**Hand-over after the visit: running humanoid**

The customer organises robot runs on city roads and lends the same machines to university labs. It runs the fleet itself and pays for every repair. It wants a bipedal humanoid robot that runs on two legs and swings its arms. An operator steers it by hand controller, and an attendant runs behind. We would build 100 a year.

What they need:

- Mass 30 kg. Two people load it into a van.
- Standing height 1.7 m at most. Width 550 mm at most with the arms hanging, for the start pens.
- Six hours of motion on one charge, at 155 W on average. Their chargers and spares are for 48 V.
- Paved roads with bends. The legs must stand landings of 2.5 times body weight.
- Each arm carries 1 kg at its end, at least 400 mm from the shoulder.
- Splash from wet roads, and grit. It is never hosed down or put in water.
- The attendant must be able to steady and lift it from behind, and to cut its drives by hand from there. The operator must be able to cut them by radio. People catch the trunk when it stumbles, so it must be soft to grab.
- The feet take the running-shoe soles they already stock: EU 43, 295 mm long, bonded on.
- Their own mechanics change wearing parts at the roadside with hand tools. They want few kinds of spares, above all for the legs.

Build cost should stay under about EUR 30,000 each at this volume. They compared us with laboratory machines at several times that, and said that a fleet only pays if a crashed leg can be rebuilt from stock parts.

How it is driven, built and sourced is open.

---

**1. What a landing asks of the legs**

Body weight is 30 × 9.81 = 294 N, and a landing of 2.5 times that is 736 N. In stance the knee bends to 54.5°. With a thigh of 380 mm and a shank of 370 mm, the line from hip to ankle then passes 172 mm from the knee. Standing on one bent leg takes 294 × 0.172 = 51 N m, and the landing takes 126 N m. In the swing the knee folds by 66° in 0.2 s, or 5.8 rad/s on average.

These limbs put the hip at 848 mm and the top of the vest at 1,525 mm, inside the height limit.

**2. Five axes in a leg, four in an arm**

Bends need hip yaw, and balance needs hip roll. Hip pitch, knee and ankle make the stride. A sixth axis, ankle roll, would put more mass in the foot, so the hip does that work. The waist is rigid. Each arm has shoulder pitch and roll, twist, and elbow.

**3. No motor below the hip**

A leg motor alone weighs 0.465 kg. At the ankle, 0.75 m below the hip, it would add 0.26 kg m². Every 100 rad/s² of swing would then cost 26 N m of the hip's 70. So the knee and ankle drives sit on the hip pitch axis and pull through ropes.

Push-rods lose. Over 120° of knee travel a crank's lever falls to cos 60°, half its best value, while a rope on a round pulley keeps its full lever.

**4. Ropes that are meant to be changed**

The knee has a 60 mm drum and an 84 mm pulley. At the 110 N m limit its rope pulls 110 / 0.042 = 2.6 kN. The ankle has a 76 mm drum and a 60 mm pulley: 64 / 0.030 = 2.1 kN. A 3 mm liquid-crystal-polymer braid breaks at 9.4 kN, a factor of 3.6 before its splices and bends, whose loss is to be tested.

The ankle ropes pass the knee on a free 54 mm idler, so knee motion also turns the ankle drum, and the controller subtracts it. The idler and the knee pulley measure only 18 and 28 rope diameters. Larger ones would thicken the knee, so I accept rope as a wearing part.

One end of each rope hooks into its drum. The other lies round a toggle that two M4 screws draw up, by 17 mm at the knee and 14 mm at the ankle. A worn rope draws the new one in with the limb closed.

**5. One leg drive in ten places**

One kind of spare serves all ten leg axes. An outer-rotor motor gives 2.5 N m continuously and 7.3 N m at peak, through stepped planets of 12:1 inside its stator. A 35:1 set would turn the knee at only 157 / (35 × 1.4) = 3.2 rad/s, too slow for the swing. This drive gives 9.3.

| Axis | Rated / peak, N m | What that holds |
|---|---|---|
| Hip yaw | 28.8 / 30 | turns the body over the foot |
| Hip roll | 28.8 / 60 | standing needs 294 × 0.092 = 27; at landing the force must pass within 81 mm of the hip |
| Hip pitch | 28.8 / 70 | at landing, force within 95 mm of the hip |
| Knee | 39 / 110 | standing needs 51, landing 126 |
| Ankle | 22 / 64 | at landing, force up to 87 mm ahead of the ankle |
| Shoulder pitch, roll | 7.9 / 20 | 1 kg at 495 mm needs 4.9 |
| Arm twist | 7.9 / 10 | 1 kg on the bent forearm needs 2.6 |
| Elbow | 7.9 / 15 | 1 kg at 255 mm needs 2.5 |

The eight arm drives use a bought 35:1 gear set, which costs less than a gear of our own.

**6. A leg that hangs on one side**

Ankle, knee and pitch drives lie in line across the hip and reach 231 mm from the robot's middle. The width limit allows 275, so they need not be stacked.

A fork round the thigh would relieve the pitch bearing. But the ankle drives leave only 36 mm between them, and toe-in needs that gap. An inner arm of about 20 mm a side would move the hips out to 112 mm, and standing would need 33 N m of roll, above the rated 28.8. At the 35.4 kg found below it would need 39, against 32 without the fork.

So one crossed roller bearing, 60 × 76 × 8, carries the leg, 89 mm from its plane. With 60 N m of roll the moment is 736 × 0.089 + 60 = 126 N m. That equals 736 + 2 × 126 / 0.067 = 4.5 kN, against 11.7 kN static: a factor of 2.6.

**7. Limbs that open like a case**

Thigh and shank are each two milled halves of 7075. A tube would be stiffer for its weight, but drums, crossed ropes and knee could not be laid into it. The outer thigh half carries the leg, so its plate is 7 mm thick at the root. I estimate 170 MPa there at landing, against about 190 for anodised 7075 under a load that comes and goes. That needs a test.

**8. Six hours, and a hand behind**

155 W for six hours is 0.93 kWh. A 48 V pack of 0.94 kWh sits low in the torso. The stop button stands on a pod through the vest's back, beside a tube handle. It opens the relay that feeds all four limbs, and the computer can open the same loop by radio. The vest is foam.

**9. Cables and sensing**

Each limb is one chain of 48 V and CAN from drive to drive, with a loop across each joint, tied at both ends of the hip loops. Only encoder leads go below the hip. Rope stretches, so knee and ankle have encoders at the joint. The cost aim rules them out on the other 14 axes, where an accelerometer on each driver board, or a slow run to an end stop, finds the angle.

**Making, at 100 robots a year**

- Pelvis, yokes, limb halves: milled 7075. Castings would need tools for 100 to 200 a year. Pockets get corner radii for the cutter.
- Drums, pulleys, axles, housings: turned 7075, then milled where needed.
- Gears: 16MnCr5, hobbed or broached, case-hardened.
- Hoods, arm covers, saddles, forearms: PA12, printed without tools.
- Drive caps, 1,000 and 800 a year: moulded ABS, with draft and even walls.
- Torso plates: laser-cut; panel and decks are also bent.
- Vest panels: pressed foam.
- Bought: motors, bearings, arm gear sets, battery, computer, soles.

**Assembly and service**

1. Build and grease the drives.
2. Screw the knee and ankle drives to the thigh halves, and the drums to the drives.
3. Build foot and shank, close the thigh round the knee, hook in and tension the ropes.
4. Screw the yaw drives to the pelvis, then hang yokes, roll and pitch drives under it.
5. Slide each leg into its hip cup. Tighten the two clamp screws to 1.2 N m and no more, then fit the two key screws. A crashed leg comes off the same way.
6. Add hoods, torso, shoulder drives, vest and handle, then the arms, and plug in the harnesses on the way.

**Check against the brief**

- Mass 30 kg: missed; the present estimate is 34.3 kg, or 35.4 with the larger pack below. To the customer: can two people load that?
- Height: met, 1,525 mm of 1,700. Width: met, 471 mm of 550, over the forearms.
- Six hours at 48 V: missed. The pack's 0.94 kWh covers the 0.93 needed only when new, with almost nothing in hand. It must grow by a quarter, to 1.18 kWh, which adds 1.1 kg. If the draw rises with the mass, to 155 × 35.4 / 30 = 183 W, six hours take 1.10 kWh and leave little for ageing, so the draw must be measured before the pack is chosen. To the customer: do their chargers give its 54.6 V? Whether the knee motors stay cool enough over six hours is to be worked out.
- Landing of 2.5: missed at the knee, whose peak holds 2.2 body weights, or 1.9 at 34.3 kg. At 35.4 kg it needs 868 × 0.172 = 149 N m, so the stride must bend the knee by 35° at most in stance. The lever is then 113 mm and the landing takes 868 × 0.113 = 98 N m; whether so straight a leg keeps landings to 2.5 body weights is to be tested. The swing must change too: its fold of 66° in 0.2 s peaks at about 1.5 × 5.8 = 8.7 rad/s, close to the drive's 9.3, and from 35° to the same 114° it would take 10.3. It must fold less or more slowly, the more so on a low battery. The hip bearing holds it, with a factor of 2.4 at that mass. The ankle's inner bearing has little in hand: 3.2 kN at 30 kg, against 3.7 kN static. At least half the rope's 2.1 kN is in that and stays; the rest grows with the mass, to about 3.6 kN in all at 35.4 kg. Shocks ask for a static factor of about 1.5, so a stronger bearing must go in, its size to be worked out. The hip and ankle drives hold it only within the distances in the table, 15% shorter at 35.4 kg; that the stride keeps the force there isn't shown yet and must be worked out. Thigh strength is missed too: its 170 MPa become 194 at 34.3 kg and 201 at 35.4, both above the 190. The root must grow thicker, by how much is to be worked out, and then be tested.
- Standing on one bent leg exceeds the knee's rated torque, so it can't last: the controller must straighten the knee. At 35.4 kg hip roll needs 32 N m, also above its rated 28.8, so the controller leans the trunk over that leg by 8°. That must bring the lever from 92 mm to below 83, where 347 × 0.083 = 28.8; whether it does is to be worked out.
- Arm load: missed. The reach is 495 mm, but the forearm's tip has only a 5 mm hole, so the load needs a fitting, whose form is to be worked out. Held straight out, the load leaves 3.0 N m of rated torque for the arm's own weight; long holds are to be tested.
- Bends: met by ±30° of yaw, as nine steps of 10° round a right angle; the controller limits joint toe-in to 25°.
- Splash and grit: missed at the arm drives and the encoders at knee and ankle, which are open at their plugs. These need rubber boots, whose shape round plugs and leads is to be worked out. Leg drives are sealed and their boards capped, but not watertight, so they are to be tested. The arms' output bearings are open too and let grit in to their rollers. They must be ordered with seals, like those of the legs; who makes this size with seals is to be found out. The torso's base is open below the bare power board and the battery's switch and charging socket: all need covers.
- Hand stop: missed if the relay's contact welds shut, so it needs a second relay in series. Soft trunk: met, with about 18 mm of foam. Radio stop: missed if the computer hangs. Lifting by the handle: to be tested. There are no brakes, so someone must hold the robot when its drives are cut. The radio receiver needs a timed relay of its own in the loop, which also opens when the radio link or the receiver's supply fails, so that the computer can crouch the robot first but not prevent the cut; its delay and its wiring are to be worked out. After every cut, by hand or radio, the leg drivers keep their 12 V and must short their motors to let it sink slowly; how fast it sinks on one leg is to be tested.
- EU 43 sole: met, 163 + 132 = 295 mm long and bonded on.
- Roadside repair: ropes change with hand tools; their life is to be tested. Soles don't: they hide the foot plate's two screws, which must move so that plate and sole change together.
- With the thigh at its rear stop, 38° back, the rear ankle rope touches the hip. The controller stops at 35°, and limits hip roll beyond 30°. A fall with the drives cut can still push it there, so the stop must come sooner.
- Cost: not costed, so EUR 30,000 isn't shown; prices must be asked for before release. One leg drive for ten axes, bought arm gears, printed covers and four joint encoders serve it.

**A runner that can still fall on its attendant**

The model that follows doesn't yet have the straighter stride, the thicker thigh root, the larger pack, the receiver's relay, the load's fitting, the seals of the arm bearings, the rubber boots, the stronger ankle bearings, the second main relay, the torso's covers, the moved foot screws and the earlier hip stop. Stride, thigh, ankle bearings and relays hold up its release, and so does the test of how fast it sinks.

design.py (build123d, millimetres) builds the pieces and their assembly, and ends with product, the parts list, where each made piece names the folder of its shop programs. Its other words: bodies: what moves as one, the first standing still; joins: how the copies of a body hold; joints: a tree, each at 0 in the pose drawn; stops: copies that meet at the end of a range; couples: gears, screws, belts and cables; cables: drawn only; order: each copy with the way it comes from, and how far; show: about six seconds of the product at work; yearly: how many are made in a year; spec: the ratings, loads, sizes and flows of such a product; drives: what moves each axis; tools: tool points with their payload; balances: it walks, flies, swims or balances; harnesses: wires and cables with their ends, holds and runs, cut to length. Part 1 of 5:

FILE: design.py
"""Tendon-driven running humanoid: two legs of five axes and two arms of four, in mid-stride toward -x."""

import functools
import math
from bisect import bisect
from collections import defaultdict
from itertools import accumulate

from build123d import *


LEFT, RIGHT = -1, 1
SIDES = {LEFT: "left", RIGHT: "right"}

# Skeleton. Heights on the trunk count from the hip pitch axis.
THIGH, SHANK, ANKLE_HEIGHT = 380, 370, 98
HIP_Y = 92
YAW_X = 45  # yaw axis behind the pitch axis
ROLL_Z = 12  # roll axis above the pitch axis
SHOULDER_X, SHOULDER_Y, SHOULDER_Z = 25, 190, 572
TWIST_X = 9  # twist axis behind the line from shoulder to elbow
UPPER_ARM, FOREARM = 240, 255

# The stride, in degrees from standing straight, and what each axis can do.
POSE = {
    LEFT: {"hip yaw": 0, "hip roll": 0, "hip pitch": 35, "knee": 49, "ankle": 14, "shoulder pitch": -5, "shoulder roll": 0, "arm twist": 0, "elbow": 85},
    RIGHT: {"hip yaw": 0, "hip roll": 0, "hip pitch": 5, "knee": 48, "ankle": 42, "shoulder pitch": 0, "shoulder roll": 0, "arm twist": 0, "elbow": 68},
}
RANGE = {"hip yaw": (-30, 30), "hip roll": (-30, 30), "hip pitch": (-35, 90), "knee": (0, 120), "ankle": (-45, 45),
         "shoulder pitch": (-120, 120), "shoulder roll": (-10, 110), "arm twist": (-90, 90), "elbow": (0, 130)}
OVERRUN = 3  # each axis meets an end stop this far outside its range
ROLL_OVERRUN = 0.5  # a hip that rolls outward meets its stop sooner, before the cup comes to the pelvis
# The controller's limits on the whole body: both hips together toe in by TOE_IN at most, where the ankle drives near each other,
# to rest on one leg the trunk leans over it by LEAN, and a shoulder rolls inward only while its elbow is before or behind the vest
TOE_IN, LEAN = 25, 8
# With a thigh further back than BACK_SWING, its hip rolls only within BACK_ROLL, where the rear ankle rope nears the yaw yoke
BACK_SWING, BACK_ROLL = 30, (-3, 20)
# N m and rad/s at which each driver limits its motor
LIMITS = {"hip yaw": (30, 10), "hip roll": (60, 10), "hip pitch": (70, 15), "knee": (110, 15), "ankle": (64, 15),
          "shoulder pitch": (20, 8), "shoulder roll": (20, 8), "arm twist": (10, 8), "elbow": (15, 8)}
HIP_Z = ANKLE_HEIGHT + THIGH * math.cos(math.radians(POSE[LEFT]["hip pitch"])) + SHANK * math.cos(math.radians(POSE[LEFT]["ankle"]))

# Fits and screws. Every screw goes in with medium threadlocker
SLIP, PRESS, BOND, LEAD_IN = 0.05, 0.04, 0.05, 0.4
PIN_PRESS, RING_PRESS, PIN_SLIP = 0.03, 0.01, 0.02  # interference on a bought pin and on a bearing ring; play at the far end of a planet pin
# Crossed roller rings are too thin for a press. Each slips in with RING_PLAY (H7 and g6) and retaining compound, so that the rollers keep their clearance.
# They are ordered 0.02 in width, and the screws nip them against their shoulders by NIP
NIP, RING_PLAY = 0.02, 0.02
EASY = 0.2  # play where a printed piece slides on
PITCH = {2: 0.4, 2.5: 0.45, 3: 0.5, 4: 0.7, 5: 0.8, 6: 1}
CLEARANCE = {2: 2.4, 2.5: 2.9, 3: 3.4, 4: 4.5, 5: 5.5, 6: 6.6}
CAP_HEAD = {2: 3.8, 2.5: 4.5, 3: 5.5, 4: 7, 5: 8.5, 6: 10}
KEY = {2: 1.5, 2.5: 2, 3: 2.5, 4: 3, 5: 4, 6: 5}
SUNK_HEAD = 2.24  # ISO 10642: head over thread diameter
SINK_WAY = 10.4  # lets the countersink down to the seat of a deep M4
BOARD = 1.6
RIM_BLEND = 2  # round the shoulder plate and the knee's outer boss
MAGNET_D, MAGNET_H, MAGNET_SUNK = 6, 2.5, 1

# Bearings: bore, outside, width
LEG_BEARING, ARM_BEARING = (60, 76, 8), (25, 41, 8)  # crossed rollers
NOSE_BEARING, HUB_BEARING, ROTOR_BEARING = (6, 13, 5), (12, 18, 4), (10, 19, 5)  # 686, 6701, 6800
END_FLOAT = 0.4  # the 6701 locates a leg rotor, and the nose of its sun slides in the 686
KNEE_BEARING, ANKLE_BEARING, IDLER_BEARING = (25, 47, 12), (20, 37, 9), (35, 47, 10)  # 6005, 6904, and the double-row 3807
KNEE_SEAT, KNEE_JOURNAL_R, KNEE_SHOULDER_R = KNEE_BEARING[1] - RING_PRESS, (KNEE_BEARING[0] + RING_PRESS) / 2, 14.5
ANKLE_SEAT, ANKLE_JOURNAL_R, ANKLE_SHOULDER_R = ANKLE_BEARING[1] - RING_PRESS, (ANKLE_BEARING[0] + RING_PRESS) / 2, 12.5

# Both drives have their output face at z = 0 and their body below it. The output bearing stands out as the pilot.
DRIVE_FACE = -2
CAP_WALL, CAP_DRAFT, CAP_COVE = 1.5, 3, 1.5

# Leg drive: an outer rotor round a stage of stepped planets, 12:1
LEG_R, LEG_WALL_R = 53, 51.2
LEG_POCKET, LEG_FLOOR, LEG_END, LEG_BACK, LEG_BOARD_Z, LEG_CAP_END = -9, -10.5, -40.5, -42, -44.5, -54
LEG_CAP_R, LEG_CAP_RIM, LEG_CAP_SEAT = 40, LEG_R - 0.3, -45  # the rim stays inside the housing's round, for the hip cup
LEG_MOUNT_R, LEG_OUTPUT_R = 44, 20
LEG_BOSS_R, LEG_LIP_R = 32, 35.5  # shoulders of the output bearing's inner and outer ring
LEG_COVER_R, LEG_RADIAL_Z = 50.5, -32.5
LEG_BOARD_R, LEG_BOARD_SCREW_R = 45, 34
LEG_PORT, LEG_PORT_W = 45, 29  # the two pairs of sockets lie this many degrees to either side of +x
PORT_X, PORT_GAP = 42, 0.3  # the cap's wall closes round the sockets at their mouths
SOCKET_ASIDE, SOCKET_SIZE = {"supply": -6, "bus": 7.5}, {"supply": (13, 5.2), "bus": (8.3, 4.3)}  # XT30PW with its tabs, JST GH 4
LEG_LANDS = (0, 75, 82.5, 90, 180, 255, 262.5, 270)  # where the wall is thick, for the screws of the cover and the hip cup
LEG_LEADS, LEG_SENSOR_LEADS = 157.5, 135  # where the phase leads and those of the winding's thermistor pass the rotor
STATOR_BORE, STATOR_D, STATOR_Z, STATOR_STACK = 66, 88, -14, 18
STATOR_BOND = 0.12  # the ring gear's press swells the stator's spigot by 0.03 of this
ROTOR_BORE, ROTOR_D, ROTOR_END, ROTOR_WEB, ROTOR_GAP = 92.6, 95, -38.7, 2.3, 0.8
LEG_LAND_R = ROTOR_D / 2 + ROTOR_GAP
MODULE, BACKLASH = 0.7, 0.05
SUN_TEETH, WHEEL_TEETH, SUN_SHIFT = 12, 36, 0.3  # the sun drives each planet's wheel
PINION_TEETH, RING_TEETH, PINION_SHIFT = 18, 66, 0.5  # and the planet's pinion rolls in the ring
LEG_RATIO = 1 + WHEEL_TEETH * RING_TEETH / (SUN_TEETH * PINION_TEETH)
PLANET_R = MODULE * (SUN_TEETH + WHEEL_TEETH) / 2
RING_Z, GEAR_W, RING_W, RING_D, RING_STEP, WHEEL_ROOM_R = -11.4, 10, 9.4, 56, 1.2, 30.5
PIN_D, PIN_L, PLANET_BORE = 5, 38, 8
THRUST_D, THRUST_T, PLANET_FLOAT = 10, 0.5, 0.1  # a hardened washer at each end of a planet, which floats this far each way
CARRIER_T, CARRIER_ROOT, POST_R, POST_OUT = 11, 0.4, 18.5, 22.3
GEAR_Z = -CARRIER_T - THRUST_T - PLANET_FLOAT
POST_STEP, POST_END = GEAR_Z - GEAR_W + 0.8, GEAR_Z - 2 * GEAR_W - PLANET_FLOAT - THRUST_T
CARRIER_PLATE_R, CARRIER_PLATE_BORE, CARRIER_PLATE_T = 24, 20, 2.5
SUN_D, HUB_Z, HUB_DEPTH, LEG_JOURNAL_Z = 7, -32.2, 6.3, -39
# The gear room holds 6 g of lithium EP grease, NLGI 1. The sealed output bearing shuts it in front, and a cover with a lip seal on the rotor hub behind.
GEAR_ROOM_END, GEAR_COVER_T, COVER_PRESS, HUB_SEAL = -35.1, 0.8, 0.08, (12, 16, 3)

# Arm drive: an inner rotor behind a planetary set of 35:1
ARM_R, ARM_RATIO = 29, 35
ARM_END, ARM_BACK, ARM_BOARD_Z, ARM_CAP_END, ARM_CAP_SEAT = -45, -46.5, -49, -59.5, -50.5
ARM_MOUNT_R, ARM_OUTPUT_R, ARM_BOSS_R, ARM_COVER_R = 24.75, 9, 14.5, 27
ARM_BOARD_R, ARM_BOARD_SCREW_R = 24.5, 21
GEARSET_D, GEARSET_Z, GEARSET_END, STUB_D, INPUT_D = 40, -9.5, -26, 8, 6
ARM_STATOR_D, ARM_STATOR_Z, ARM_STACK, ARM_ROTOR_BORE = 50, -31, 8, 26
ARM_JOURNAL_Z, ARM_TAIL = -40.5, -47.5

# Pelvis and hip yokes
PELVIS_Z, PELVIS_FLOOR, PELVIS_WALL_TOP, PELVIS_HALF_X, PELVIS_HALF_Y, PELVIS_CORNER = 89, 5, 121, 57, HIP_Y + 54, 48
HOOD_TOP, HOOD_WALL, HOOD_INNER_Y, HOOD_EDGE, HOOD_INNER_EDGE, EYE_Z, EYE_H = 149, 2, 36, 93, 138, 112, 4.5
HOOD_RELIEF, HOOD_RELIEF_SLOPE = 60, 20  # from this far off the yaw axis, the hood's edge rises into its front corner, over the pitch drive as the hip rolls out
WAIST_R, WAIST_TOP = 32, 162
WAIST_SCREWS = [(YAW_X + x, y) for x in (-22, 22) for y in (-13, 13)]
WAIST_DOWELS = [(YAW_X + x, 0) for x in (-26, 26)]
YAW_FACE = PELVIS_Z + PELVIS_FLOOR + DRIVE_FACE
YOKE_T, YAW_YOKE_X, YAW_YOKE_Z, ROLL_YOKE_X = 7, 68, 78, 58
YAW_PLATE_R, YAW_BOX_X, YAW_BOX_Y, YAW_BOX_WALL = 39, 97, 56.5, 3  # the yaw yoke's box round the roll drive
ROLL_ARM_LOW, ROLL_ARM_HIGH, ROLL_ARM_END, ROLL_ARM_STEP, ROLL_HORN_Y, ROLL_HORN_R = -37, 44, 40, 24, 32, 46  # the roll yoke's arm, which hugs the cup
ROLL_HUB_R, ROLL_FLARE, ROLL_COVE = 30, 16, 5  # its hub, and the fillets from arm to ring, along its edges and round the cup
ROLL_HUB_T, ROLL_SCALLOP, ROLL_SCALLOP_X = 13, (11, 8.5, -23), 64  # the hub under its screws, and the scallop in which the rear ankle rope passes it in the back swing
LUG_HALF, YAW_STOP_R, YAW_STOP_D, YAW_HORN_W, YAW_HORN_T, ROLL_STOP_R = 5, 43, 6, 8, 4, 36  # the hip's end stops
ROLL_FACE = YAW_YOKE_X + YOKE_T + DRIVE_FACE

# Limb pieces lie with y up the limb and z outward, from the plane of the leg or the middle of the shoulder.
THIGH_IN, THIGH_OUT, THIGH_SKIN, THIGH_WALL, THIGH_EDGE, THIGH_SPLIT = 17, 22, 2.5, 3, 4, -3.5
THIGH_TOP_W, THIGH_END_W, KNEE_FORK_R, KNEE_BOSS_R = 31, 24, 31, 26.5
KNEE_BOSS = {1: 31, -1: 34.5}  # outer and inner; the inner one also takes the encoder's screws
THIGH_BOSSES = (-70, -112, -252, -306)
THIGH_DOWELS = (-91, -279)
THIGH_WALL_END, THIGH_WALL_NOSE, THIGH_SLOT, THIGH_SLOT_W = 264, 0.5, (-244, -222), 7
THIGH_POCKET = {1: 100, -1: 80}  # where the outer and the inner plate thin to their skin
# The whole leg hangs on the outer half's root. There its plate is thicker, and its wall fills out to the knee ropes, round two screws of the drive
ROOT_T, ROOT_START, ROOT_MOUTH_W, ROOT_WAIST, ROOT_WAIST_W = 7, 15, 31, 50, 24.5
ANKLE_ROOT_T, ANKLE_ROOT_R = 9, 41.5  # the ankle ropes bend the inner half under their drum, so its plate is thicker there, between them
THIGH_CLOCK, PITCH_CLOCK = 60, 15  # the sockets of the thigh's drives point this far ahead of it, and those of the pitch drive this far back
THIGH_FACE = THIGH_OUT + DRIVE_FACE
CUP_R, CUP_MOUTH, CUP_FLOOR, CUP_BACK, CUP_WINDOW_R, CUP_PLAY = 57, -23, LEG_CAP_END, -59, 38, 0.12
CUP_CHAMFER, CUP_SILL, CUP_COVE = 4.5, LEG_BACK + 0.3, 3  # its back edge passes under the pelvis, and its band runs into the window's ends with a fillet
CLAMP_X, CLAMP_END, CLAMP_HALF, CLAMP_SLIT, CLAMP_ZS = 61, 65, 9.5, 4.2, (-27.5, -37.5)  # ears and screws that close the cup's play, tightened to 1.2 N m and no more
PITCH_RING = THIGH_FACE - CUP_BACK + 1
PITCH_FACE = PITCH_RING + YOKE_T + DRIVE_FACE
SHANK_OUT, SHANK_SKIN, SHANK_EDGE, SHANK_CHEEK, ANKLE_CHEEK = 16.5, 2.5, 5, 10.5, 9.5
SHANK_HEAD_R, SHANK_TOP_W, SHANK_END_W, ANKLE_HUB_R, ANKLE_BOSS = 44, 34, 18, 32, 20.5
SHANK_WALLS, SHANK_HOLE, SHANK_WINDOW = (92, 276), (0, -278, 4), (-8, 8, -309, -290)
SHANK_BOSSES = [(0, -58), (-15.5, -208), (15.5, -208), (0, -321)]
SHANK_DOWELS = [(0, -71), (0, -331)]
# The left inner half's hold on the knee pulley lies ahead of the shank's middle, where no ankle rope passes
TONGUE = [(-21, -21.5), (-19, -40), (-4, -SHANK_WALLS[0]), (4, -SHANK_WALLS[0]), (8, -41.5)]
TENON_R, TENON_ANGLE, TENON_L, TENON_W, TENON_H = 35, -112, 12, 8, 3
KNEE_STOP_R, BUFFER_D, BUFFER_H, BUFFER_GIVE = 35, 12, 5, 2  # a buffer gives so many degrees before it fills the end of its slot
ANKLE_EAR_R, ANKLE_STOP_R = 31, 24
ENCODER_R, ENCODER_SCREW_R, GUARD_H, GUARD_SEAT = 24.5, 21.5, 7, 3.4

# Tendons: 3 mm braid of liquid-crystal polymer, pre-stretched, which breaks at 9.4 kN and carries 2.6 kN at most.
# Each is made up to length with an eye spliced in both ends. Radii count to the rope's middle
ROPE, EYE_L, GROOVE_D = 3, 24, 3.2
KNEE_PITCH, IDLER_PITCH = 4.1, 3.7  # from turn to turn
KNEE_DRUM_R, KNEE_R, ANKLE_DRUM_R, IDLER_R, ANKLE_R = 30, 42, 38, 27, 30
DRUM_FLOOR, DRUM_END, DRUM_GROOVES, DRUM_GROOVE_W, DRUM_ANCHORS, DRUM_RUN_OUT = 6, 19.5, (8, 15), 4.5, (0, 180), 20  # a splice is 4.2 thick
THIMBLE_D, THIMBLE_WAIST, THIMBLE_COVE, THIMBLE_L, TOGGLE_L, TOGGLE_SCREW = 10, 8, 2, 8.5, 17, 5
ANCHOR_DEPTH, EYE_DEPTH, EYE_BEND, HOOK_LEAN = 5, 12.3, 12, 35  # the thimble, and the floor under the rope's eye, lie this far inside the rope's circle
KNEE_SCREW_R, ANKLE_SCREW_R, IDLER_Z = 22, 17.5, -15.25
# The ropes leave their pulleys at an angle and run to a wall, toward which two screws draw each rope's toggle: 17 at the knee, 14 at the ankle
ADJUSTER_LEAN, ADJUSTER_RUN, ADJUSTER_WALL, ADJUSTER_SCREW, ADJUSTER_Z = 11, 165, 8, 35, 6.5
ANKLE_LEAN, ANKLE_RUN, ANKLE_WALL, ANKLE_SCREW, ANKLE_ROPE_SHIFT = 30, 53, 6, 30, 2.2  # the ankle ropes pass each other under their pulley
TAKEN_UP = 3
BRACKET_HALF, BRACKET_SIDE, BRACKET_EAR, BRACKET_BASE, ANKLE_ROPE_Z, FOOT_SCREW_X, FOOT_PLATE_T = 27, 14, 2, -66, -3, 14, 6
FOOT_OUTLINE = [(-150, -20), (-85, -40), (10, -24), (116, -29), (116, 29), (10, 24), (-85, 40), (-150, 20)]
SOLE = [(-163, -24, 24, -82, -66, 3), (-145, -30, 30, -87, -66, 3), (-120, -42, 42, -94, -66, 4), (-85, -50, 50, -98, -66, 5), (-45, -46, 46, -98, -64, 5),
        (10, -37, 37, -93, -58, 5), (60, -40, 40, -98, -48, 5), (100, -40, 40, -98, -45, 5), (132, -37, 37, -94, -44, 4)]

# Arms
BARREL_R, BARREL_FACE, BARREL_CHEEK_X, SEAT_T = 38, -52, -25, 5
LUG_IN, PLATE_IN, PLATE_OUT, LUG_SCREW_R, PILOT_D = 30, 35, 41, 12, 10
SEAM_Y, SHELF_T = -66, 6
TWIST_FACE = SEAM_Y - 1 - SEAT_T - DRIVE_FACE
ELBOW_FACE = LUG_IN - DRIVE_FACE
ELBOW_R, LEVER_OUT, FOREARM_Z, FOREARM_START, SPIGOT_D = 31, 43, 23, 42, 36
ARM_COVER = [(67, -23, 41, -32, 60, 4, 30), (100, -23, 41, -32, 60, 4, 30), (132, -23, 41, -32, 60, 4, 30), (170, -17, 37, -31, 60, 4, 30),
             (205, -11, 33, -30, 60, 5, 30), (236, -10, 30, -30, 60, 6, 30)]
ARM_COVER_SCREWS = [(4, -142), (20, -180)]
# End stops: a lug on the barrel between two screw heads, pins in its cheek for the roll bracket, and a pin in a slot at twist and elbow
BARREL_STOP_R, ROLL_PIN_RUNS, ARM_STOP_R, STOP_PIN_L = 44, (15, 23), 24, 10
COVER_TIE = (-104, 16)  # a bar between two slots in the cover's back, for a cable tie
TRUSS = [[(-16, -76), (29, -76), (-14, -129)], [(33, -82), (-13, -139), (-5, -178)], [(34, -97), (-1, -185), (30, -200)]]

# Torso frame
FRAME_X, FRAME_Y, SIDE_T, BASE_T, PANEL_T, FLANGE = 85, 110, 3, 10, 2, 22
BASE_TOP = WAIST_TOP + BASE_T
BASE_SCREWS = (-65, 0, 65)
PANEL_Z, PANEL_H, PANEL_SCREWS = 400, 380, (-170, 0, 145)
DECK_W, DECK_SCREWS, DECK_X, DECK_Z, CHEST_Z = 70, (-22, 22), 20, 652, 470
SIDE_OUTLINE = [(-FRAME_X, WAIST_TOP), (FRAME_X, WAIST_TOP), (FRAME_X, 605), (58, DECK_Z), (-20, DECK_Z), (-FRAME_X, 575)]
SIDE_WINDOWS = [[(-68, 186), (48, 186), (-68, 300)], [(56, 200), (56, 322), (-68, 322)], [(-68, 336), (-4, 336), (-68, 440)]]
ARM_WIRE_HOLE, BUSH_WALL = (SHOULDER_X, SHOULDER_Z - 33), 1.2
BATTERY, BATTERY_X, BATTERY_SCREWS = (84, 196, 160), -42, [(x, y) for x in (-26, 18) for y in (-80, 80)]
POWER_BOARD, POWER_Z, POWER_SCREWS, SPACER_H = (180, 120), 315, [(x, y) for x in (-85, 0, 85) for y in (-55, 55)], 8
COMPUTER, COMPUTER_Z, COMPUTER_SCREWS = (120, 104, 38), 461, [(x, y) for x in (-37.5, 37.5) for y in (-37.5, 37.5)]  # VESA 75
MODULE_BOX, MODULE_Z, MODULE_Y, MODULE_SCREWS = (36, 28, 14), 566, 26, [(-12, 0), (12, 0)]
LEAD_WINDOW = (29, 380, 24)  # in the left side plate, before the battery's red lead
# The stop button stands on a pod through the vest's back, to the right of the handle and clear of both arms
STOP_X, STOP_Y, STOP_Z, STOP_D, STOP_END, STOP_TABS = 190, 79, 488, 16, -34, [(x, y) for x in (-4.4, 4.4) for y in (-6.66, 6.66)]
POD_R, POD_WALL, POD_FOOT_R, POD_SCREW_R = 18, 2.5, 26.5, 22

# Mounts for cable ties: on the inner faces of thigh and shank, and inside the side plates and the back panel
TIE_MOUNT_H, THIGH_TIES, SHANK_TIES, PLATE_TIES, PLATE_TIE_X = 3.4, (-110, -210, -310), (-85, -215, -325), (345, 460), 55
WAIST_TIES, WAIST_TIE_Z = {"supply": 16, "bus": 32}, 222
# Saddles beside the hip drives' sockets, with a finger for the tie of each cable
SADDLE_TOP, SADDLE_T, SADDLE_TIE = LEG_BOARD_Z - 1, 2.5, 7

# Vest: height, half width, front and back of its outside, and of the room in it
VEST_SEAM, VEST_GAP, VEST_FULLNESS, NECK_D = 18, 12, 3.2, 110
VEST = [(153, 142, -123, 135), (175, 149, -136, 144), (205, 152, -142, 148), (285, 152, -142, 148), (364, 152, -142, 148), (415, 152, -143, 180), (510, 150, -145, 194),
        (580, 146, -141, 180), (620, 140, -131, 152), (648, 132, -118, 118), (667, 118, -103, 94), (677, 98, -84, 78)]
VEST_ROOM = [(152, 132, -113, 125), (205, 134, -124, 130), (285, 134, -124, 130), (368, 134, -124, 130), (422, 134, -125, 162), (510, 132, -127, 176),
             (575, 129, -123, 162), (612, 124, -114, 136), (640, 117, -103, 106), (662, 102, -85, 79)]
ARMHOLE = [(12, 335), (-28, 408), (-62, 474), (-83, 550), (-68, 606), (-29, 641), (30, 655), (85, 626), (120, 570), (132, 515), (111, 437), (68, 374), (24, 335)]
ARMHOLE_TOP, SEAM_LEAN = max(z for _, z in ARMHOLE), 4  # from the shoulder seam the armhole falls by so many degrees or more
BAND_W, BAND_T, BAND_ZS, BAND_EYE_R, BAND_EYE_TURN = 30, 1.5, (222, 329), 3, 340
HANDLE_D, HANDLE_WALL, HANDLE_BEND = 16, 2, 36
BAR_L, BAR_W, BAR_T, BAR_SCREW_X = 200, 14, 10, 93
GRIP_D, GRIP_L, GRIP_Z = 24, 70, 367
HANDLE = [(FRAME_X, 530), (205, 530), (300, 455), (300, 275), (190, 392), (FRAME_X, 392)]


# ---------------------------------------------------------------- sketches and features

UP, DOWN = (Align.CENTER, Align.CENTER, Align.MIN), (Align.CENTER, Align.CENTER, Align.MAX)
FLIP = Rot(180, 0, 0)


def polar(radius, degrees, *z):
    return (radius * math.cos(math.radians(degrees)), radius * math.sin(math.radians(degrees)), *z)


def circle_of(count, radius, z=0, start=0, flip=False):
    """Places on a bolt circle, looking up, or down if flipped."""
    return [Rot(0, 0, start + 360 * k / count) * Pos(radius, 0, z) * (FLIP if flip else Pos()) for k in range(count)]


def spots(points, z, flip=False):
    return [Pos(x, y, z) * (FLIP if flip else Pos()) for x, y in points]


def frame(origin, z, x):
    return Plane(origin, x_dir=x, z_dir=z).location


def within(place, places):
    return [place * p for p in places]


def corners(sketch):
    """The vertices at which an outline has a kink."""
    kinks = []
    for vertex in sketch.vertices():
        ways = [edge % end for edge in sketch.edges() for end in (0, 1) if (edge @ end - Vector(vertex)).length < 1e-5]
        if abs(ways[0].dot(ways[1])) < 0.9999:
            kinks.append(vertex)
    return kinks


def outline(points=(), radius=0, discs=(), less=(), plane=Plane.XY):
    """A polygon with discs (x, y, r) added and taken away, and all its corners rounded."""
    with BuildSketch() as sketch:
        if points:
            turn = sum(a[0] * b[1] - a[1] * b[0] for a, b in zip(points, [*points[1:], points[0]]))
            Polygon(*(points if turn > 0 else points[::-1]), align=None)
        for group, mode in ((discs, Mode.ADD), (less, Mode.SUBTRACT)):
            for x, y, r in group:
                with Locations((x, y)):
                    Circle(r, mode=mode)
        if radius:
            fillet(corners(sketch.sketch_local), radius)
    return plane * sketch.sketch


def layer(sketch, start, end, mode=Mode.ADD, plane=Plane.XY, taper=0):
    """Extrudes a flat sketch between two heights above a plane."""
    extrude(plane.offset(start) * sketch, end - start, dir=plane.z_dir, taper=taper, mode=mode)


def disc(radius, x=0, y=0):
    return outline(discs=[(x, y, radius)])


def box(x0, x1, y0, y1):
    return [(x0, y0), (x1, y0), (x1, y1), (x0, y1)]


def swept(half, inner, outer, start, end, radius=0):
    """The room that a radial lug of this half width sweeps between two angles, with its corners rounded."""
    edge = lambda angle, way: [tuple(Vector(polar(r, angle)) + Vector(polar(half, angle + 90 * way)))[:2] for r in (inner / 2, 2 * outer)[::-way]]
    with BuildSketch() as sketch:
        add(outline([*edge(start, -1), *(polar(2 * outer, start + (end - start) * k / 4) for k in (1, 2, 3)), *edge(end, 1)]))
        Circle(outer, mode=Mode.INTERSECT)
        Circle(inner, mode=Mode.SUBTRACT)
        if radius:
            fillet(corners(sketch.sketch_local), radius)
    return sketch.sketch


def overruns(axis):
    return OVERRUN, ROLL_OVERRUN if axis.endswith("hip roll") else OVERRUN


def stops(axis):
    """The two angles at which an axis meets its end stops."""
    return tuple(end + way * overrun for end, way, overrun in zip(RANGE[axis], (-1, 1), overruns(axis)))


def swing(axis, middle):
    """The same way from stop to stop, laid evenly about an angle."""
    low, high = stops(axis)
    return middle - (high - low) / 2, middle + (high - low) / 2


def turned(profile, mode=Mode.ADD):
    """Revolves a profile of (radius, z) about the z axis."""
    return revolve(outline(profile, plane=Plane.XZ), Axis.Z, mode=mode)


def broken(profile):
    """A turning profile in which each corner (radius, z, size) has become a chamfer."""
    points = []
    for before, corner, after in zip([profile[-1], *profile], profile, [*profile[1:], profile[0]]):
        if len(corner) == 2:
            points.append(corner)
            continue
        for other in (before, after):
            share = corner[2] / math.dist(corner[:2], other[:2])
            points.append((corner[0] + (other[0] - corner[0]) * share, corner[1] + (other[1] - corner[1]) * share))
    return points


def drilled(d, depth, places):
    with Locations(*places):
        Cylinder(d / 2, depth, align=DOWN, mode=Mode.SUBTRACT)


def coned(d, places, to=1):
    with Locations(*places):
        Cone(to / 2, d / 2, (d - to) / 2, align=DOWN, mode=Mode.SUBTRACT)


def bored(d, depth, places):
    """A seat with its lead-in."""
    drilled(d, depth, places)
    coned(d + 2 * LEAD_IN, places, to=d)


def tapped(size, depth, places, run_on=3):
    """A blind thread, with the core hole running some pitches on."""
    drilled(size, depth, places)
    drilled(size - PITCH[size], depth + run_on * PITCH[size], places)


def countersunk(size, depth, places):
    drilled(CLEARANCE[size], depth, places)
    coned(SUNK_HEAD * size, places, to=CLEARANCE[size])


def leg_mount_screws(thick):
    return circle_of(6, LEG_MOUNT_R, DRIVE_FACE + thick)


def leg_output_screws(thick):
    return circle_of(6, LEG_OUTPUT_R, thick, 30)


def arm_mount_screws(thick):
    return circle_of(4, ARM_MOUNT_R, DRIVE_FACE + thick, 45)


def arm_output_screws(thick):
    return circle_of(4, ARM_OUTPUT_R, thick, 45)


def leg_seat(drive, thick):
    """What a wall needs to carry a leg drive: a recess for the bearing, a lip on its outer ring, and six M4."""
    bored(LEG_BEARING[1] + SLIP, -DRIVE_FACE, [drive * Pos(0, 0, DRIVE_FACE) * FLIP])
    drilled(2 * LEG_LIP_R, thick, [drive * Pos(0, 0, DRIVE_FACE + thick)])
    countersunk(4, thick, within(drive, leg_mount_screws(thick)))


def leg_hub(drive, thick, sunk=True):
    """What a piece needs to sit on a leg drive's output: holes for three pins and six M4."""
    drilled(PIN_D + SLIP, thick, within(drive, circle_of(3, PLANET_R, thick)))
    drilled(CLEARANCE[4], thick, within(drive, leg_output_screws(thick)))
    if sunk:
        coned(SUNK_HEAD * 4, within(drive, leg_output_screws(thick)), to=CLEARANCE[4])


def arm_seat(drive):
    """What a wall needs to carry an arm drive: a recess for the bearing, a lip on its outer ring, and four M3."""
    bored(ARM_BEARING[1] + SLIP, -DRIVE_FACE, [drive * Pos(0, 0, DRIVE_FACE) * FLIP])
    drilled(ARM_BEARING[1] - 3, SEAT_T, [drive * Pos(0, 0, DRIVE_FACE + SEAT_T)])
    countersunk(3, SEAT_T, within(drive, arm_mount_screws(SEAT_T)))


def arm_hub(drive, thick):
    """What a piece needs to sit on an arm drive's output: holes for the pilot, the dowel and four M3."""
    drilled(STUB_D + 2 * SLIP, thick, [drive * Pos(0, 0, thick)])
    drilled(3 + SLIP, thick, [drive * Pos(ARM_OUTPUT_R, 0, thick)])
    drilled(CLEARANCE[3], thick, within(drive, arm_output_screws(thick)))


def tooth_points(teeth, shift, thinner, addendum=1.0, dedendum=1.25, steps=2):
    """The flanks of an involute gear of 20 degrees, counter-clockwise, with a tooth on +x."""
    pitch, pressure = MODULE * teeth / 2, math.radians(20)
    base, root, tip = pitch * math.cos(pressure), pitch + MODULE * (shift - dedendum), pitch + MODULE * (shift + addendum)
    involute = lambda angle: math.tan(angle) - angle
    at_base = (MODULE * (math.pi / 2 + 2 * shift * math.tan(pressure)) - thinner) / (2 * pitch) + involute(pressure)
    half = lambda r: math.degrees(at_base - involute(math.acos(min(base / r, 1))))
    radii = [root + (tip - root) * k / steps for k in range(steps + 1)]
    return [[polar(r, 360 * n / teeth + way * half(r)) for r in radii[::-way]] for n in range(teeth) for way in (-1, 1)]


def arc_outline(flanks):
    """An outline of arcs, each through three points, with straight lines between them."""
    with BuildSketch() as sketch:
        edges = [edge for flank, following in zip(flanks, [*flanks[1:], flanks[0]]) for edge in (Edge.make_three_point_arc(*flank), Edge.make_line(flank[-1], following[0]))]
        add(Face(Wire(edges)))
    return sketch.sketch


def ring_spaces(steps=2):
    return tooth_points(RING_TEETH, PINION_SHIFT, -BACKLASH, addendum=1.25, dedendum=0.9, steps=steps)


def spline_spaces(steps=2):
    """The bore of a planet's wheel, which sits on the teeth of its pinion."""
    return tooth_points(PINION_TEETH, PINION_SHIFT, BACKLASH - BOND, addendum=1 + BOND / 2 / MODULE, dedendum=0.6, steps=steps)


# ---------------------------------------------------------------- lofted bodies


def section(x, y0, y1, z0, z1, n, mid, slope, side):
    """The outline across X at x: y0 to y1 wide at height mid, z0 to z1 high. n: 2 an ellipse, 3 full, 6 nearly square; (above, below) if they differ. Both halves lean in from mid by slope, the draft."""
    y, half, edges = (y0 + y1) / 2, (y1 - y0) / 2, []
    for high, power in zip((z1 - mid, z0 - mid), n if isinstance(n, tuple) else (n, n)):
        if abs(high) < 1e-6:
            edges.append(Edge.make_line((x, y1, mid), (x, y0, mid)))
            continue
        lean = min(slope * abs(high), 0.6 * half)
        turns = [k * math.pi / 400 for k in range(401)]
        rise = [abs(math.sin(t)) ** (2 / power) if 0 < k < 400 else 0 for k, t in enumerate(turns)]
        fine = [Vector(x, y + (half - lean * r) * math.copysign(abs(math.cos(t)) ** (2 / power), math.cos(t)), mid + high * r) for t, r in zip(turns, rise)]
        run = [0, *accumulate((b - a).length for a, b in zip(fine, fine[1:]))]
        marks = [(bisect(run, s := run[-1] * k / 12) - 1, s) for k in range(1, 12)]
        points = [fine[0], *(fine[i] + (fine[i + 1] - fine[i]) * ((s - run[i]) / (run[i + 1] - run[i])) for i, s in marks), fine[-1]]
        ways = [Vector(0, -lean, way * high).normalized() * (run[-1] / 12) for way in (1, -1)]
        edges.append(Edge.make_spline(points, ways, parameters=list(range(13)), scale=False))
    return Wire([edges[side < 0], Edge.make_line((x, y0, mid), (x, y1, mid))] if side else edges)


def rounded(s, depth, how):
    """Rows that close the end s over depth: a "dome", a barrel about "y" or "z" (which narrows at its tip, for draft), or "flat" with an edge of that radius."""
    x, y0, y1, z0, z1, n, mid = s
    y, out = (y0 + y1) / 2, []
    for f in (0.12, 0.2, 0.3, 0.4, 0.5, 0.6, 0.7, 0.8, 0.87, 0.93, 0.97, 0.99, 1):
        fy, fz = {"dome": (f, f), "y": (1, f), "z": (f, 1 - (1 - f) ** 4 * 1.3), "flat": (1, 1)}[how]
        edge = abs(depth) * (1 - f) * (how == "flat")
        out.append((x + depth * (1 - math.sqrt(1 - f * f)), y + (y0 - y) * fy + edge, y + (y1 - y) * fy - edge, mid + (z0 - mid) * fz + edge, mid + (z1 - mid) * fz - edge, n, mid))
    return out


def even(rows):
    """Rows at even steps, on curves that pass through the given ones and never overshoot them: a loft through uneven sections bulges."""
    flat = [(*r[:5], *(r[5] if isinstance(r[5], tuple) else (r[5], r[5])), r[6]) for r in rows]
    steps = [math.hypot(b[0] - a[0], max(abs(v - u) for u, v in zip(a[1:5], b[1:5]))) for a, b in zip(flat, flat[1:])]
    rates = [[(v - u) / h for u, v in zip(a, b)] for a, b, h in zip(flat, flat[1:], steps)]
    slopes = [rates[0], *([2 * p * q / (p + q) if p * q > 0 else 0 for p, q in zip(a, b)] for a, b in zip(rates, rates[1:])), rates[-1]]
    out, count = [], min(max(round(sum(steps) / 15), 20), 40)
    for i in range(count):
        s, k = i * sum(steps) / (count - 1), 0
        while k < len(steps) - 1 and s > steps[k]:
            s, k = s - steps[k], k + 1
        t, h = s / steps[k], steps[k]
        r = [(1 + 2 * t) * (1 - t) ** 2 * a + t * (1 - t) ** 2 * h * p + t * t * (3 - 2 * t) * b + t * t * (t - 1) * h * q for a, b, p, q in zip(flat[k], flat[k + 1], slopes[k], slopes[k + 1])]
        out.append((*r[:5], (r[5], r[6]), r[7]))
    return out


def laid(rows, wall, start, end, past):
    rows = [(*r[:5], r[5] if len(r) > 5 else 2.5, r[6] if len(r) > 6 else (r[3] + r[4]) / 2) for r in rows]
    if wall:
        slope = lambda k, i: (rows[min(k + 1, len(rows) - 1)][i] - rows[max(k - 1, 0)][i]) / (rows[min(k + 1, len(rows) - 1)][0] - rows[max(k - 1, 0)][0])
        rows = [(r[0], *(r[i] + wall * math.hypot(1, slope(k, i)) * (1 if i % 2 else -1) for i in range(1, 5)), *r[5:]) for k, r in enumerate(rows)]
    for way, how in ((1, start), (-1, end)):
        first, rest = (rows[0], rows[1:]) if way > 0 else (rows[-1], rows[-2::-1])
        first = (first[0] + way * (wall if how else -past * bool(wall)), *first[1:])
        rows = ((rounded(first, way * max(how[0] - wall, 1), how[1]) if how else [first]) + rest)[::way]
    return even(rows)


def body(rows, wall=0.0, start=None, end=None, side=0, past=1.0, draft=1.5, at=Plane.XY):
    """A smooth solid along X through rows (x, y0, y1, z0, z1, n, mid); n and mid may be left off; mid = z0 (a flat bottom) is for solid bodies with square or dome ends only.
    start, end: (depth, "dome", "y", "z" or "flat") closes that end inside the first or last x, round or with an edge radius, and the next row lies further in than depth; None cuts it square and leaves it open.
    With wall: the room inside, which runs past an open end. side: 1 or -1 gives only what lies above or below mid; a room then reaches 1 past it, so that a half shell is the one less the other. at: where X, Y and Z lie."""
    rows = [(*r[:6], r[6] - side * bool(wall)) for r in laid(rows, wall, start, end, past)]
    near = [(rows[max(k - 1, 0)], rows[min(k + 1, len(rows) - 1)]) for k in range(len(rows))]
    steep = [min(math.hypot(1, max(abs(b[1] - a[1]), abs(b[2] - a[2])) / (b[0] - a[0])), 4) for a, b in near]
    return Solid.make_loft([at * section(*r, math.tan(math.radians(draft)) * s, side) for r, s in zip(rows, steep)])


# ---------------------------------------------------------------- leg drive

LEG_SEAT_R, LEG_JOURNAL_R, LEG_SEAT_Z = (LEG_BEARING[1] + RING_PLAY) / 2, (LEG_BEARING[0] - RING_PLAY) / 2, NIP - LEG_BEARING[2]
STATOR_END, LEG_TAIL, HUB_FACE = STATOR_Z - STATOR_STACK, LEG_JOURNAL_Z - HUB_BEARING[2], ROTOR_END + ROTOR_WEB
LEG_HOUSING = broken([(LEG_SEAT_R, DRIVE_FACE, LEAD_IN), (LEG_R, DRIVE_FACE, 1), (LEG_R, LEG_END, LEAD_IN), (LEG_LAND_R, LEG_END), (LEG_LAND_R, GEAR_ROOM_END),
                      (WHEEL_ROOM_R, GEAR_ROOM_END, LEAD_IN), (WHEEL_ROOM_R, RING_Z - RING_W), (RING_D / 2, RING_Z - RING_W, LEAD_IN), (RING_D / 2, RING_Z - RING_STEP),
                      (RING_D / 2 - 1, RING_Z - RING_STEP), (RING_D / 2 - 1, RING_Z), (LEG_BOSS_R + 0.6, RING_Z), (LEG_BOSS_R + 0.6, LEG_SEAT_Z - 0.5),
                      (LEG_LIP_R, LEG_SEAT_Z - 0.5), (LEG_LIP_R, LEG_SEAT_Z), (LEG_SEAT_R, LEG_SEAT_Z)])
CARRIER = broken([(0, -4), (12, -4), (12, 0), (LEG_JOURNAL_R, 0, LEAD_IN), (LEG_JOURNAL_R, LEG_SEAT_Z), (LEG_BOSS_R, LEG_SEAT_Z), (LEG_BOSS_R, -CARRIER_T),
                  (POST_OUT + 0.5, -CARRIER_T), (POST_OUT + 0.5, POST_END), (0, POST_END)])
CARRIER_PLATE = box(CARRIER_PLATE_BORE / 2, CARRIER_PLATE_R, -CARRIER_PLATE_T, 0)
RING_TIP_R, SUN_TIP_R = MODULE * (RING_TEETH / 2 + PINION_SHIFT - 0.9), MODULE * (SUN_TEETH / 2 + 1 + SUN_SHIFT)
PINION_TIP_R, WHEEL_TIP_R = MODULE * (PINION_TEETH / 2 + 1 + PINION_SHIFT), MODULE * (WHEEL_TEETH / 2 + 1 - SUN_SHIFT)
RING_BLANK = broken([(RING_TIP_R, 0), (RING_D / 2 - RING_STEP, 0), (RING_D / 2 - RING_STEP, -RING_STEP), ((RING_D + PRESS) / 2, -RING_STEP, 0.3),
                     ((RING_D + PRESS) / 2, -RING_W, LEAD_IN), (RING_TIP_R, -RING_W)])
SEAL_Z, SEAL_FLOOR = GEAR_ROOM_END - GEAR_COVER_T, GEAR_ROOM_END - GEAR_COVER_T + HUB_SEAL[2]
GEAR_COVER = broken([(HUB_SEAL[1] / 2, SEAL_Z, 0.3), (WHEEL_ROOM_R + 2, SEAL_Z), (WHEEL_ROOM_R + 2, GEAR_ROOM_END), (WHEEL_ROOM_R + COVER_PRESS / 2, GEAR_ROOM_END),
                     (WHEEL_ROOM_R + COVER_PRESS / 2, POST_END, 0.3), (HUB_SEAL[0] / 2 + 0.6, POST_END), (HUB_SEAL[0] / 2 + 0.6, SEAL_FLOOR), (HUB_SEAL[1] / 2, SEAL_FLOOR)])
PINION_BLANK = box(PLANET_BORE / 2, PINION_TIP_R, -2 * GEAR_W, 0)
WHEEL_BLANK = box(MODULE * (PINION_TEETH / 2 + PINION_SHIFT - 0.6), WHEEL_TIP_R, -2 * GEAR_W, -GEAR_W)
NOSE_D, JOURNAL_D, HUB_JOURNAL_R = NOSE_BEARING[0] - RING_PRESS, ROTOR_BEARING[0] + RING_PRESS, (HUB_BEARING[0] + RING_PRESS) / 2
NOSE_SEAT, NOSE_END, SUN_END = NOSE_BEARING[1] - RING_PRESS, NOSE_BEARING[2] - CARRIER_T, HUB_Z - HUB_DEPTH + 0.3


def magnet_end(tail):
    """The end of an aluminium shaft's profile, with the pocket of the sensor magnet."""
    return [((MAGNET_D + 2 * BOND) / 2, tail), ((MAGNET_D + 2 * BOND) / 2, tail + MAGNET_SUNK + MAGNET_H), (0, tail + MAGNET_SUNK + MAGNET_H)]


ROTOR_HUB = broken([(0, HUB_Z - HUB_DEPTH), (SUN_D / 2, HUB_Z - HUB_DEPTH), (SUN_D / 2, HUB_Z), (HUB_SEAL[0] / 2, HUB_Z, 0.6), (HUB_SEAL[0] / 2, HUB_FACE), ((ROTOR_BORE - BOND) / 2, HUB_FACE, 0.3),
                    ((ROTOR_BORE - BOND) / 2, ROTOR_END), (HUB_JOURNAL_R + 0.9, ROTOR_END), (HUB_JOURNAL_R + 0.9, LEG_JOURNAL_Z), (HUB_JOURNAL_R, LEG_JOURNAL_Z),
                    (HUB_JOURNAL_R, LEG_TAIL, 0.3), *magnet_end(LEG_TAIL)])


def sun_profile(gear_r):
    """The nose slides into the 686, and the tail is knurled for the rotor hub."""
    nose, shank, tail = NOSE_D / 2, SUN_D / 2, (SUN_D + PRESS) / 2
    gear = [(shank, POST_STEP), (gear_r, POST_STEP), (gear_r, HUB_Z)] if gear_r > shank else [(shank, HUB_Z)]
    return broken([(0, NOSE_END), (nose, NOSE_END, 0.6), (nose, -CARRIER_T - END_FLOAT), (shank, -CARRIER_T - END_FLOAT), *gear, (tail, HUB_Z), (tail, SUN_END, LEAD_IN), (0, SUN_END)])


def back_plate_profile(radius, spigot, end, back, journal, bearing):
    """A plate with a spigot for the housing and a boss for the rotor's bearing."""
    seat, floor = (bearing[1] - RING_PRESS) / 2, journal - bearing[2]
    lip = [(seat + 2, back), (seat + 2, floor - 1), (seat - 1.5, floor - 1)] if floor - 1 < back else [(seat - 1.5, back)]
    return broken([(seat, journal, 0.3), (seat + 2, journal), (seat + 2, end + 1), (spigot - SLIP / 2, end + 1, 0.3), (spigot - SLIP / 2, end), (radius, end),
                   (radius, back), *lip, (seat - 1.5, floor), (seat, floor)])


def radial_screws(radius):
    return [place * Rot(0, 90, 0) for place in circle_of(2, radius, LEG_RADIAL_Z, LEG_LANDS[1])]


def make_leg_housing():
    with BuildPart() as housing:
        turned(LEG_HOUSING)
        room = outline(discs=[(0, 0, LEG_WALL_R)], less=[(*polar(LEG_LAND_R + 5.5, angle), 6) for angle in LEG_LANDS], radius=5.5) + disc(LEG_LAND_R)
        layer(room - disc((STATOR_BORE - STATOR_BOND) / 2), LEG_END, STATOR_Z, Mode.SUBTRACT)
        layer(room - disc(STATOR_BORE / 2 + 2.5), STATOR_Z, LEG_FLOOR, Mode.SUBTRACT)
        for k in range(6):  # pockets between the screws
            layer(swept(-4.2, LEG_BEARING[1] / 2 + 2.5, LEG_WALL_R - 0.4, 60 * k, 60 * k + 60, 4.5), LEG_POCKET, DRIVE_FACE, Mode.SUBTRACT)
        drilled(4, DRIVE_FACE - LEG_FLOOR, leg_mount_screws(0))
        tapped(2.5, 6.5, circle_of(4, LEG_COVER_R, LEG_END, flip=True))
        drilled(4, LEG_R - LEG_LAND_R + 1, radial_screws(LEG_R))
    return housing.part


def carrier_posts(gear_r):
    """What is left of the carrier between three gears of this radius."""
    return outline(discs=[(0, 0, POST_OUT)], less=[(0, 0, 13.5), *((*polar(PLANET_R, 120 * k), gear_r + 0.5) for k in range(3))], radius=1)


def make_carrier():
    with BuildPart() as carrier:
        turned(CARRIER)
        fillet([edge for edge in carrier.edges().filter_by(GeomType.CIRCLE) if math.dist((edge.radius, edge.arc_center.Z), (LEG_JOURNAL_R, LEG_SEAT_Z)) < 1e-4], CARRIER_ROOT)
        for gear_r, top in ((PINION_TIP_R, -CARRIER_T), (WHEEL_TIP_R, POST_STEP)):
            layer(disc(LEG_BOSS_R) - carrier_posts(gear_r), POST_END, top, Mode.SUBTRACT)
        drilled(PIN_D - PIN_PRESS, CARRIER_T, circle_of(3, PLANET_R))
        tapped(4, 8.2, leg_output_screws(0), run_on=2)
        tapped(3, 7, circle_of(3, POST_R, POST_END, 60, flip=True))
        bored(NOSE_SEAT, NOSE_BEARING[2], spots([(0, 0)], -CARRIER_T, flip=True))  # 686 bearing
        drilled(NOSE_BEARING[1] - 2, NOSE_BEARING[2] + 0.6, spots([(0, 0)], -CARRIER_T, flip=True))
    return carrier.part


def make_carrier_plate():
    with BuildPart() as plate:
        turned(CARRIER_PLATE)
        drilled(PIN_D + PIN_SLIP, CARRIER_PLATE_T, circle_of(3, PLANET_R))
        countersunk(3, CARRIER_PLATE_T, circle_of(3, POST_R, -CARRIER_PLATE_T, 60, flip=True))
    return plate.part


def make_ring_gear():
    """Its rim is knurled, and is pressed in with retaining compound."""
    with BuildPart() as ring:
        turned([(r if r > RING_TIP_R else r - 1, z) for r, z in RING_BLANK])
        layer(arc_outline(ring_spaces()), -RING_W, 0, Mode.SUBTRACT)
    return ring.part


def make_planet_pinion():
    with BuildPart() as pinion:
        layer(arc_outline(tooth_points(PINION_TEETH, PINION_SHIFT, BACKLASH)), -2 * GEAR_W, 0)
        drilled(PLANET_BORE, 2 * GEAR_W, [Pos()])  # raceway of two needle cages K5x8x10
    return pinion.part

def make_planet_wheel():
    """It has twice the pinion's teeth, so it is in step however it is put on."""
    with BuildPart() as wheel:
        layer(arc_outline(tooth_points(WHEEL_TEETH, -SUN_SHIFT, BACKLASH)), -2 * GEAR_W, -GEAR_W)
        layer(arc_outline(spline_spaces()), -2 * GEAR_W, -GEAR_W, Mode.SUBTRACT)
    return wheel.part


def make_sun_shaft():
    with BuildPart() as shaft:
        turned(sun_profile(SUN_D / 2))
        layer(arc_outline(tooth_points(SUN_TEETH, SUN_SHIFT, BACKLASH)), HUB_Z, POST_STEP)
    return shaft.part


def make_rotor_hub():
    with BuildPart() as hub:
        turned(ROTOR_HUB)
        drilled(22, ROTOR_WEB, circle_of(6, 31, HUB_FACE))
    return hub.part


def make_gear_cover():
    """It is pressed with sealant into the mouth of the gear room, beyond the stator's end, and is hollow for the carrier plate."""
    with BuildPart() as cover:
        turned(GEAR_COVER)
        layer(disc(WHEEL_ROOM_R - 1) - disc(CARRIER_PLATE_BORE / 2 - 0.7), GEAR_ROOM_END, POST_END, Mode.SUBTRACT)
    return cover.part


def make_hub_seal():
    shaft, seat, width = HUB_SEAL[0] / 2, HUB_SEAL[1] / 2, HUB_SEAL[2]
    with BuildPart() as seal:
        turned([(shaft + 0.5, 0), (seat, 0), (seat, width), (seat - 0.8, width), (seat - 0.8, 0.9), (shaft + 0.5, width - 0.5), (shaft, width - 0.5), (shaft, width - 1)])
    return seal.part


def make_leg_back_plate():
    """It shuts the motor off from the board; the ways of the leads are filled with silicone."""
    with BuildPart() as plate:
        turned(back_plate_profile(LEG_R - 0.1, LEG_LAND_R, LEG_END, LEG_BACK, LEG_JOURNAL_Z, HUB_BEARING))
        with Locations(*circle_of(3, LEG_BOARD_SCREW_R, LEG_BACK)):
            Cylinder(3, LEG_BACK - LEG_BOARD_Z, align=DOWN)
        drilled(2.5, 5, circle_of(3, LEG_BOARD_SCREW_R, LEG_BOARD_Z, flip=True))
        drilled(CLEARANCE[2.5], 2.5, circle_of(4, LEG_COVER_R, LEG_BACK, flip=True))
        for start, end in ((0, 60), (60, 120), (180, 240), (240, 300), (300, 360)):  # pockets between its ribs
            layer(swept(-3.5, 14, LEG_BOARD_R, start, end, 3.2), LEG_BACK, LEG_END, Mode.SUBTRACT)
        for angle, half in ((LEG_LEADS, 9), (LEG_SENSOR_LEADS, 4.5)):  # ways of the motor's leads
            layer(Rot(0, 0, angle) * outline(box(45 - 2 * half, LEG_WALL_R - 0.2, -half, half), 3.5), LEG_BACK, LEG_END + 1, Mode.SUBTRACT)
    return plate.part


LEG_CAP = [(0, LEG_BACK), (LEG_CAP_RIM, LEG_BACK), (LEG_CAP_RIM - 0.25, LEG_BACK - 5), (LEG_CAP_R + 4.5, LEG_CAP_END + 1), (LEG_CAP_R, LEG_CAP_END), (0, LEG_CAP_END)]
LEG_CAP_ROOM = [(0, LEG_BACK), (LEG_R - CAP_WALL, LEG_BACK), (LEG_R - CAP_WALL - 0.25, LEG_BACK - 4.2), (LEG_CAP_R + 3.9, LEG_CAP_END + CAP_WALL + 0.85),
                (LEG_CAP_R - 0.3, LEG_CAP_END + CAP_WALL), (0, LEG_CAP_END + CAP_WALL)]
LEG_CAP_HOLES = CLEARANCE[2.5], LEG_BACK - LEG_CAP_SEAT, circle_of(4, LEG_COVER_R, LEG_BACK)


def leg_cap_openings():
    """Bays for the four screws and for the two pairs of plugs."""
    with BuildPart() as openings:
        for k in range(4):
            layer(Rot(0, 0, 90 * k) * outline(box(LEG_COVER_R - 3, LEG_R + 5, -3, 3), 2.7), LEG_CAP_END, LEG_CAP_SEAT, taper=CAP_DRAFT)
        for way in (-1, 1):
            layer(Rot(0, 0, way * LEG_PORT) * outline(box(PORT_X - PORT_GAP, LEG_R + 5, -LEG_PORT_W / 2, LEG_PORT_W / 2), 1.5), LEG_CAP_END, SADDLE_TOP, taper=CAP_DRAFT)
    return openings.part


def port_walls(way):
    """What lines a bay: a wall that is notched for the two sockets, and a sill up to the board's edge."""
    face, half = LEG_BOARD_Z - BOARD - PORT_GAP, LEG_PORT_W / 2 + 1.2
    with BuildPart() as walls:
        layer(outline(box(PORT_X - CAP_WALL, LEG_R + 5, -half, half)), LEG_CAP_END, SADDLE_TOP + 1.2, taper=1)
        layer(disc(LEG_BOARD_R + PORT_GAP), face, LEG_BACK, Mode.SUBTRACT)
        for kind, (width, height) in SOCKET_SIZE.items():
            notch = outline(box(0, LEG_R, -width / 2 - PORT_GAP, width / 2 + PORT_GAP))
            layer(Pos(0, way * SOCKET_ASIDE[kind]) * notch, face - height, face, Mode.SUBTRACT)
    return walls.part


def leg_cap_body(profile, radius):
    """The cap's outside or its room, rounded where the wall meets the cone."""
    with BuildPart() as solid:
        turned(profile)
        fillet(solid.edges().filter_by(GeomType.CIRCLE).sort_by(Axis.Z)[-2], radius)
    return solid.part


def make_leg_cap():
    outside = leg_cap_body(LEG_CAP, CAP_COVE + CAP_WALL)
    with BuildPart() as cap:
        add(outside)
        add(leg_cap_body(LEG_CAP_ROOM, CAP_COVE), mode=Mode.SUBTRACT)
        for k in range(4):
            layer(Rot(0, 0, 90 * k) * outline(box(LEG_COVER_R - 4.5, LEG_R + 9, -4.5, 4.5), 3.5), LEG_CAP_END, LEG_BACK, taper=1)
        for way in (-1, 1):
            add(Rot(0, 0, way * LEG_PORT) * port_walls(way))
        add(outside, mode=Mode.INTERSECT)
        add(leg_cap_openings(), mode=Mode.SUBTRACT)
        drilled(*LEG_CAP_HOLES)
    return cap.part


def make_socket_blank():
    """It is bedded in silicone in the cap's bay, and shuts the spare supply socket of the last drive in a leg."""
    (width, height), mouth = SOCKET_SIZE["supply"], PORT_X + 0.7
    face, rim = LEG_BOARD_Z - BOARD - EASY, LEG_BOARD_R + PORT_GAP
    side = [(mouth, face), (rim, face), (rim, SADDLE_TOP), (mouth + 8, SADDLE_TOP), (mouth + 8, SADDLE_TOP - 2), (mouth + 2, face - height - 1), (mouth, face - height - 1)]
    with BuildPart() as blank:
        layer(outline(side), -width / 2 - 0.5, width / 2 + 0.5, plane=Plane.XZ)
    return blank.part


def tie_fingers():
    """Two fingers along x, each with a head that keeps its tie on."""
    finger = [(0, 2), (SADDLE_TIE + 2, 2), (SADDLE_TIE + 2, 3.2), (SADDLE_TIE + 4, 3.2)]
    return [Pos(0, y) * outline(finger + [(x, -side) for x, side in finger[::-1]]) for y in (-SADDLE_TIE, SADDLE_TIE)]


def make_cable_saddle():
    """Its back is bonded to a drive's housing or to the hip cup."""
    with BuildPart() as saddle:
        layer(outline(box(-3, 2, -13, 13), less=[(-CUP_R, 0, CUP_R)]), SADDLE_TOP, CUP_MOUTH - 5)
        for finger in tie_fingers():
            layer(finger, SADDLE_TOP, SADDLE_TOP + SADDLE_T)
    return saddle.part


def make_round_board(radius, holes):
    with BuildPart() as board:
        Cylinder(radius, BOARD, align=UP)
        drilled(2.7, BOARD, holes)
    return board.part


def lead_holes():
    return within(Rot(0, 0, -LEG_LEADS), spots([(32, y) for y in (-5.4, 0, 5.4)], BOARD))


def sensor_holes():
    return within(Rot(0, 0, -LEG_SENSOR_LEADS), spots([(39.5, y) for y in (-1.8, 1.8)], BOARD))


def make_leg_board():
    with BuildPart() as board:
        add(make_round_board(LEG_BOARD_R, circle_of(3, LEG_BOARD_SCREW_R, BOARD)))
        drilled(1.7, BOARD, lead_holes())
        drilled(0.6, BOARD, sensor_holes())
    return board.part


def make_leg_stator():
    with BuildPart() as stator:
        turned(box(STATOR_BORE / 2, STATOR_D / 2, STATOR_END, STATOR_Z))
        with Locations(*circle_of(36, STATOR_D / 2, STATOR_Z, 5)):
            Box(3, 1.5, STATOR_STACK, align=DOWN, mode=Mode.SUBTRACT)  # slot mouths
    return stator.part


def make_windings(inner, outer, top, stack, tall, coils):
    """The coil ends on both faces of a stator."""
    with BuildPart() as windings:
        for face, way in ((top, 1), (top - stack, -1)):
            turned(box(inner, outer, face, face + way * tall))
            with Locations(*circle_of(coils, (inner + outer) / 2, face + way * tall, 180 / coils)):
                Box(outer - inner + 2, 1, tall, mode=Mode.SUBTRACT)
    return windings.part
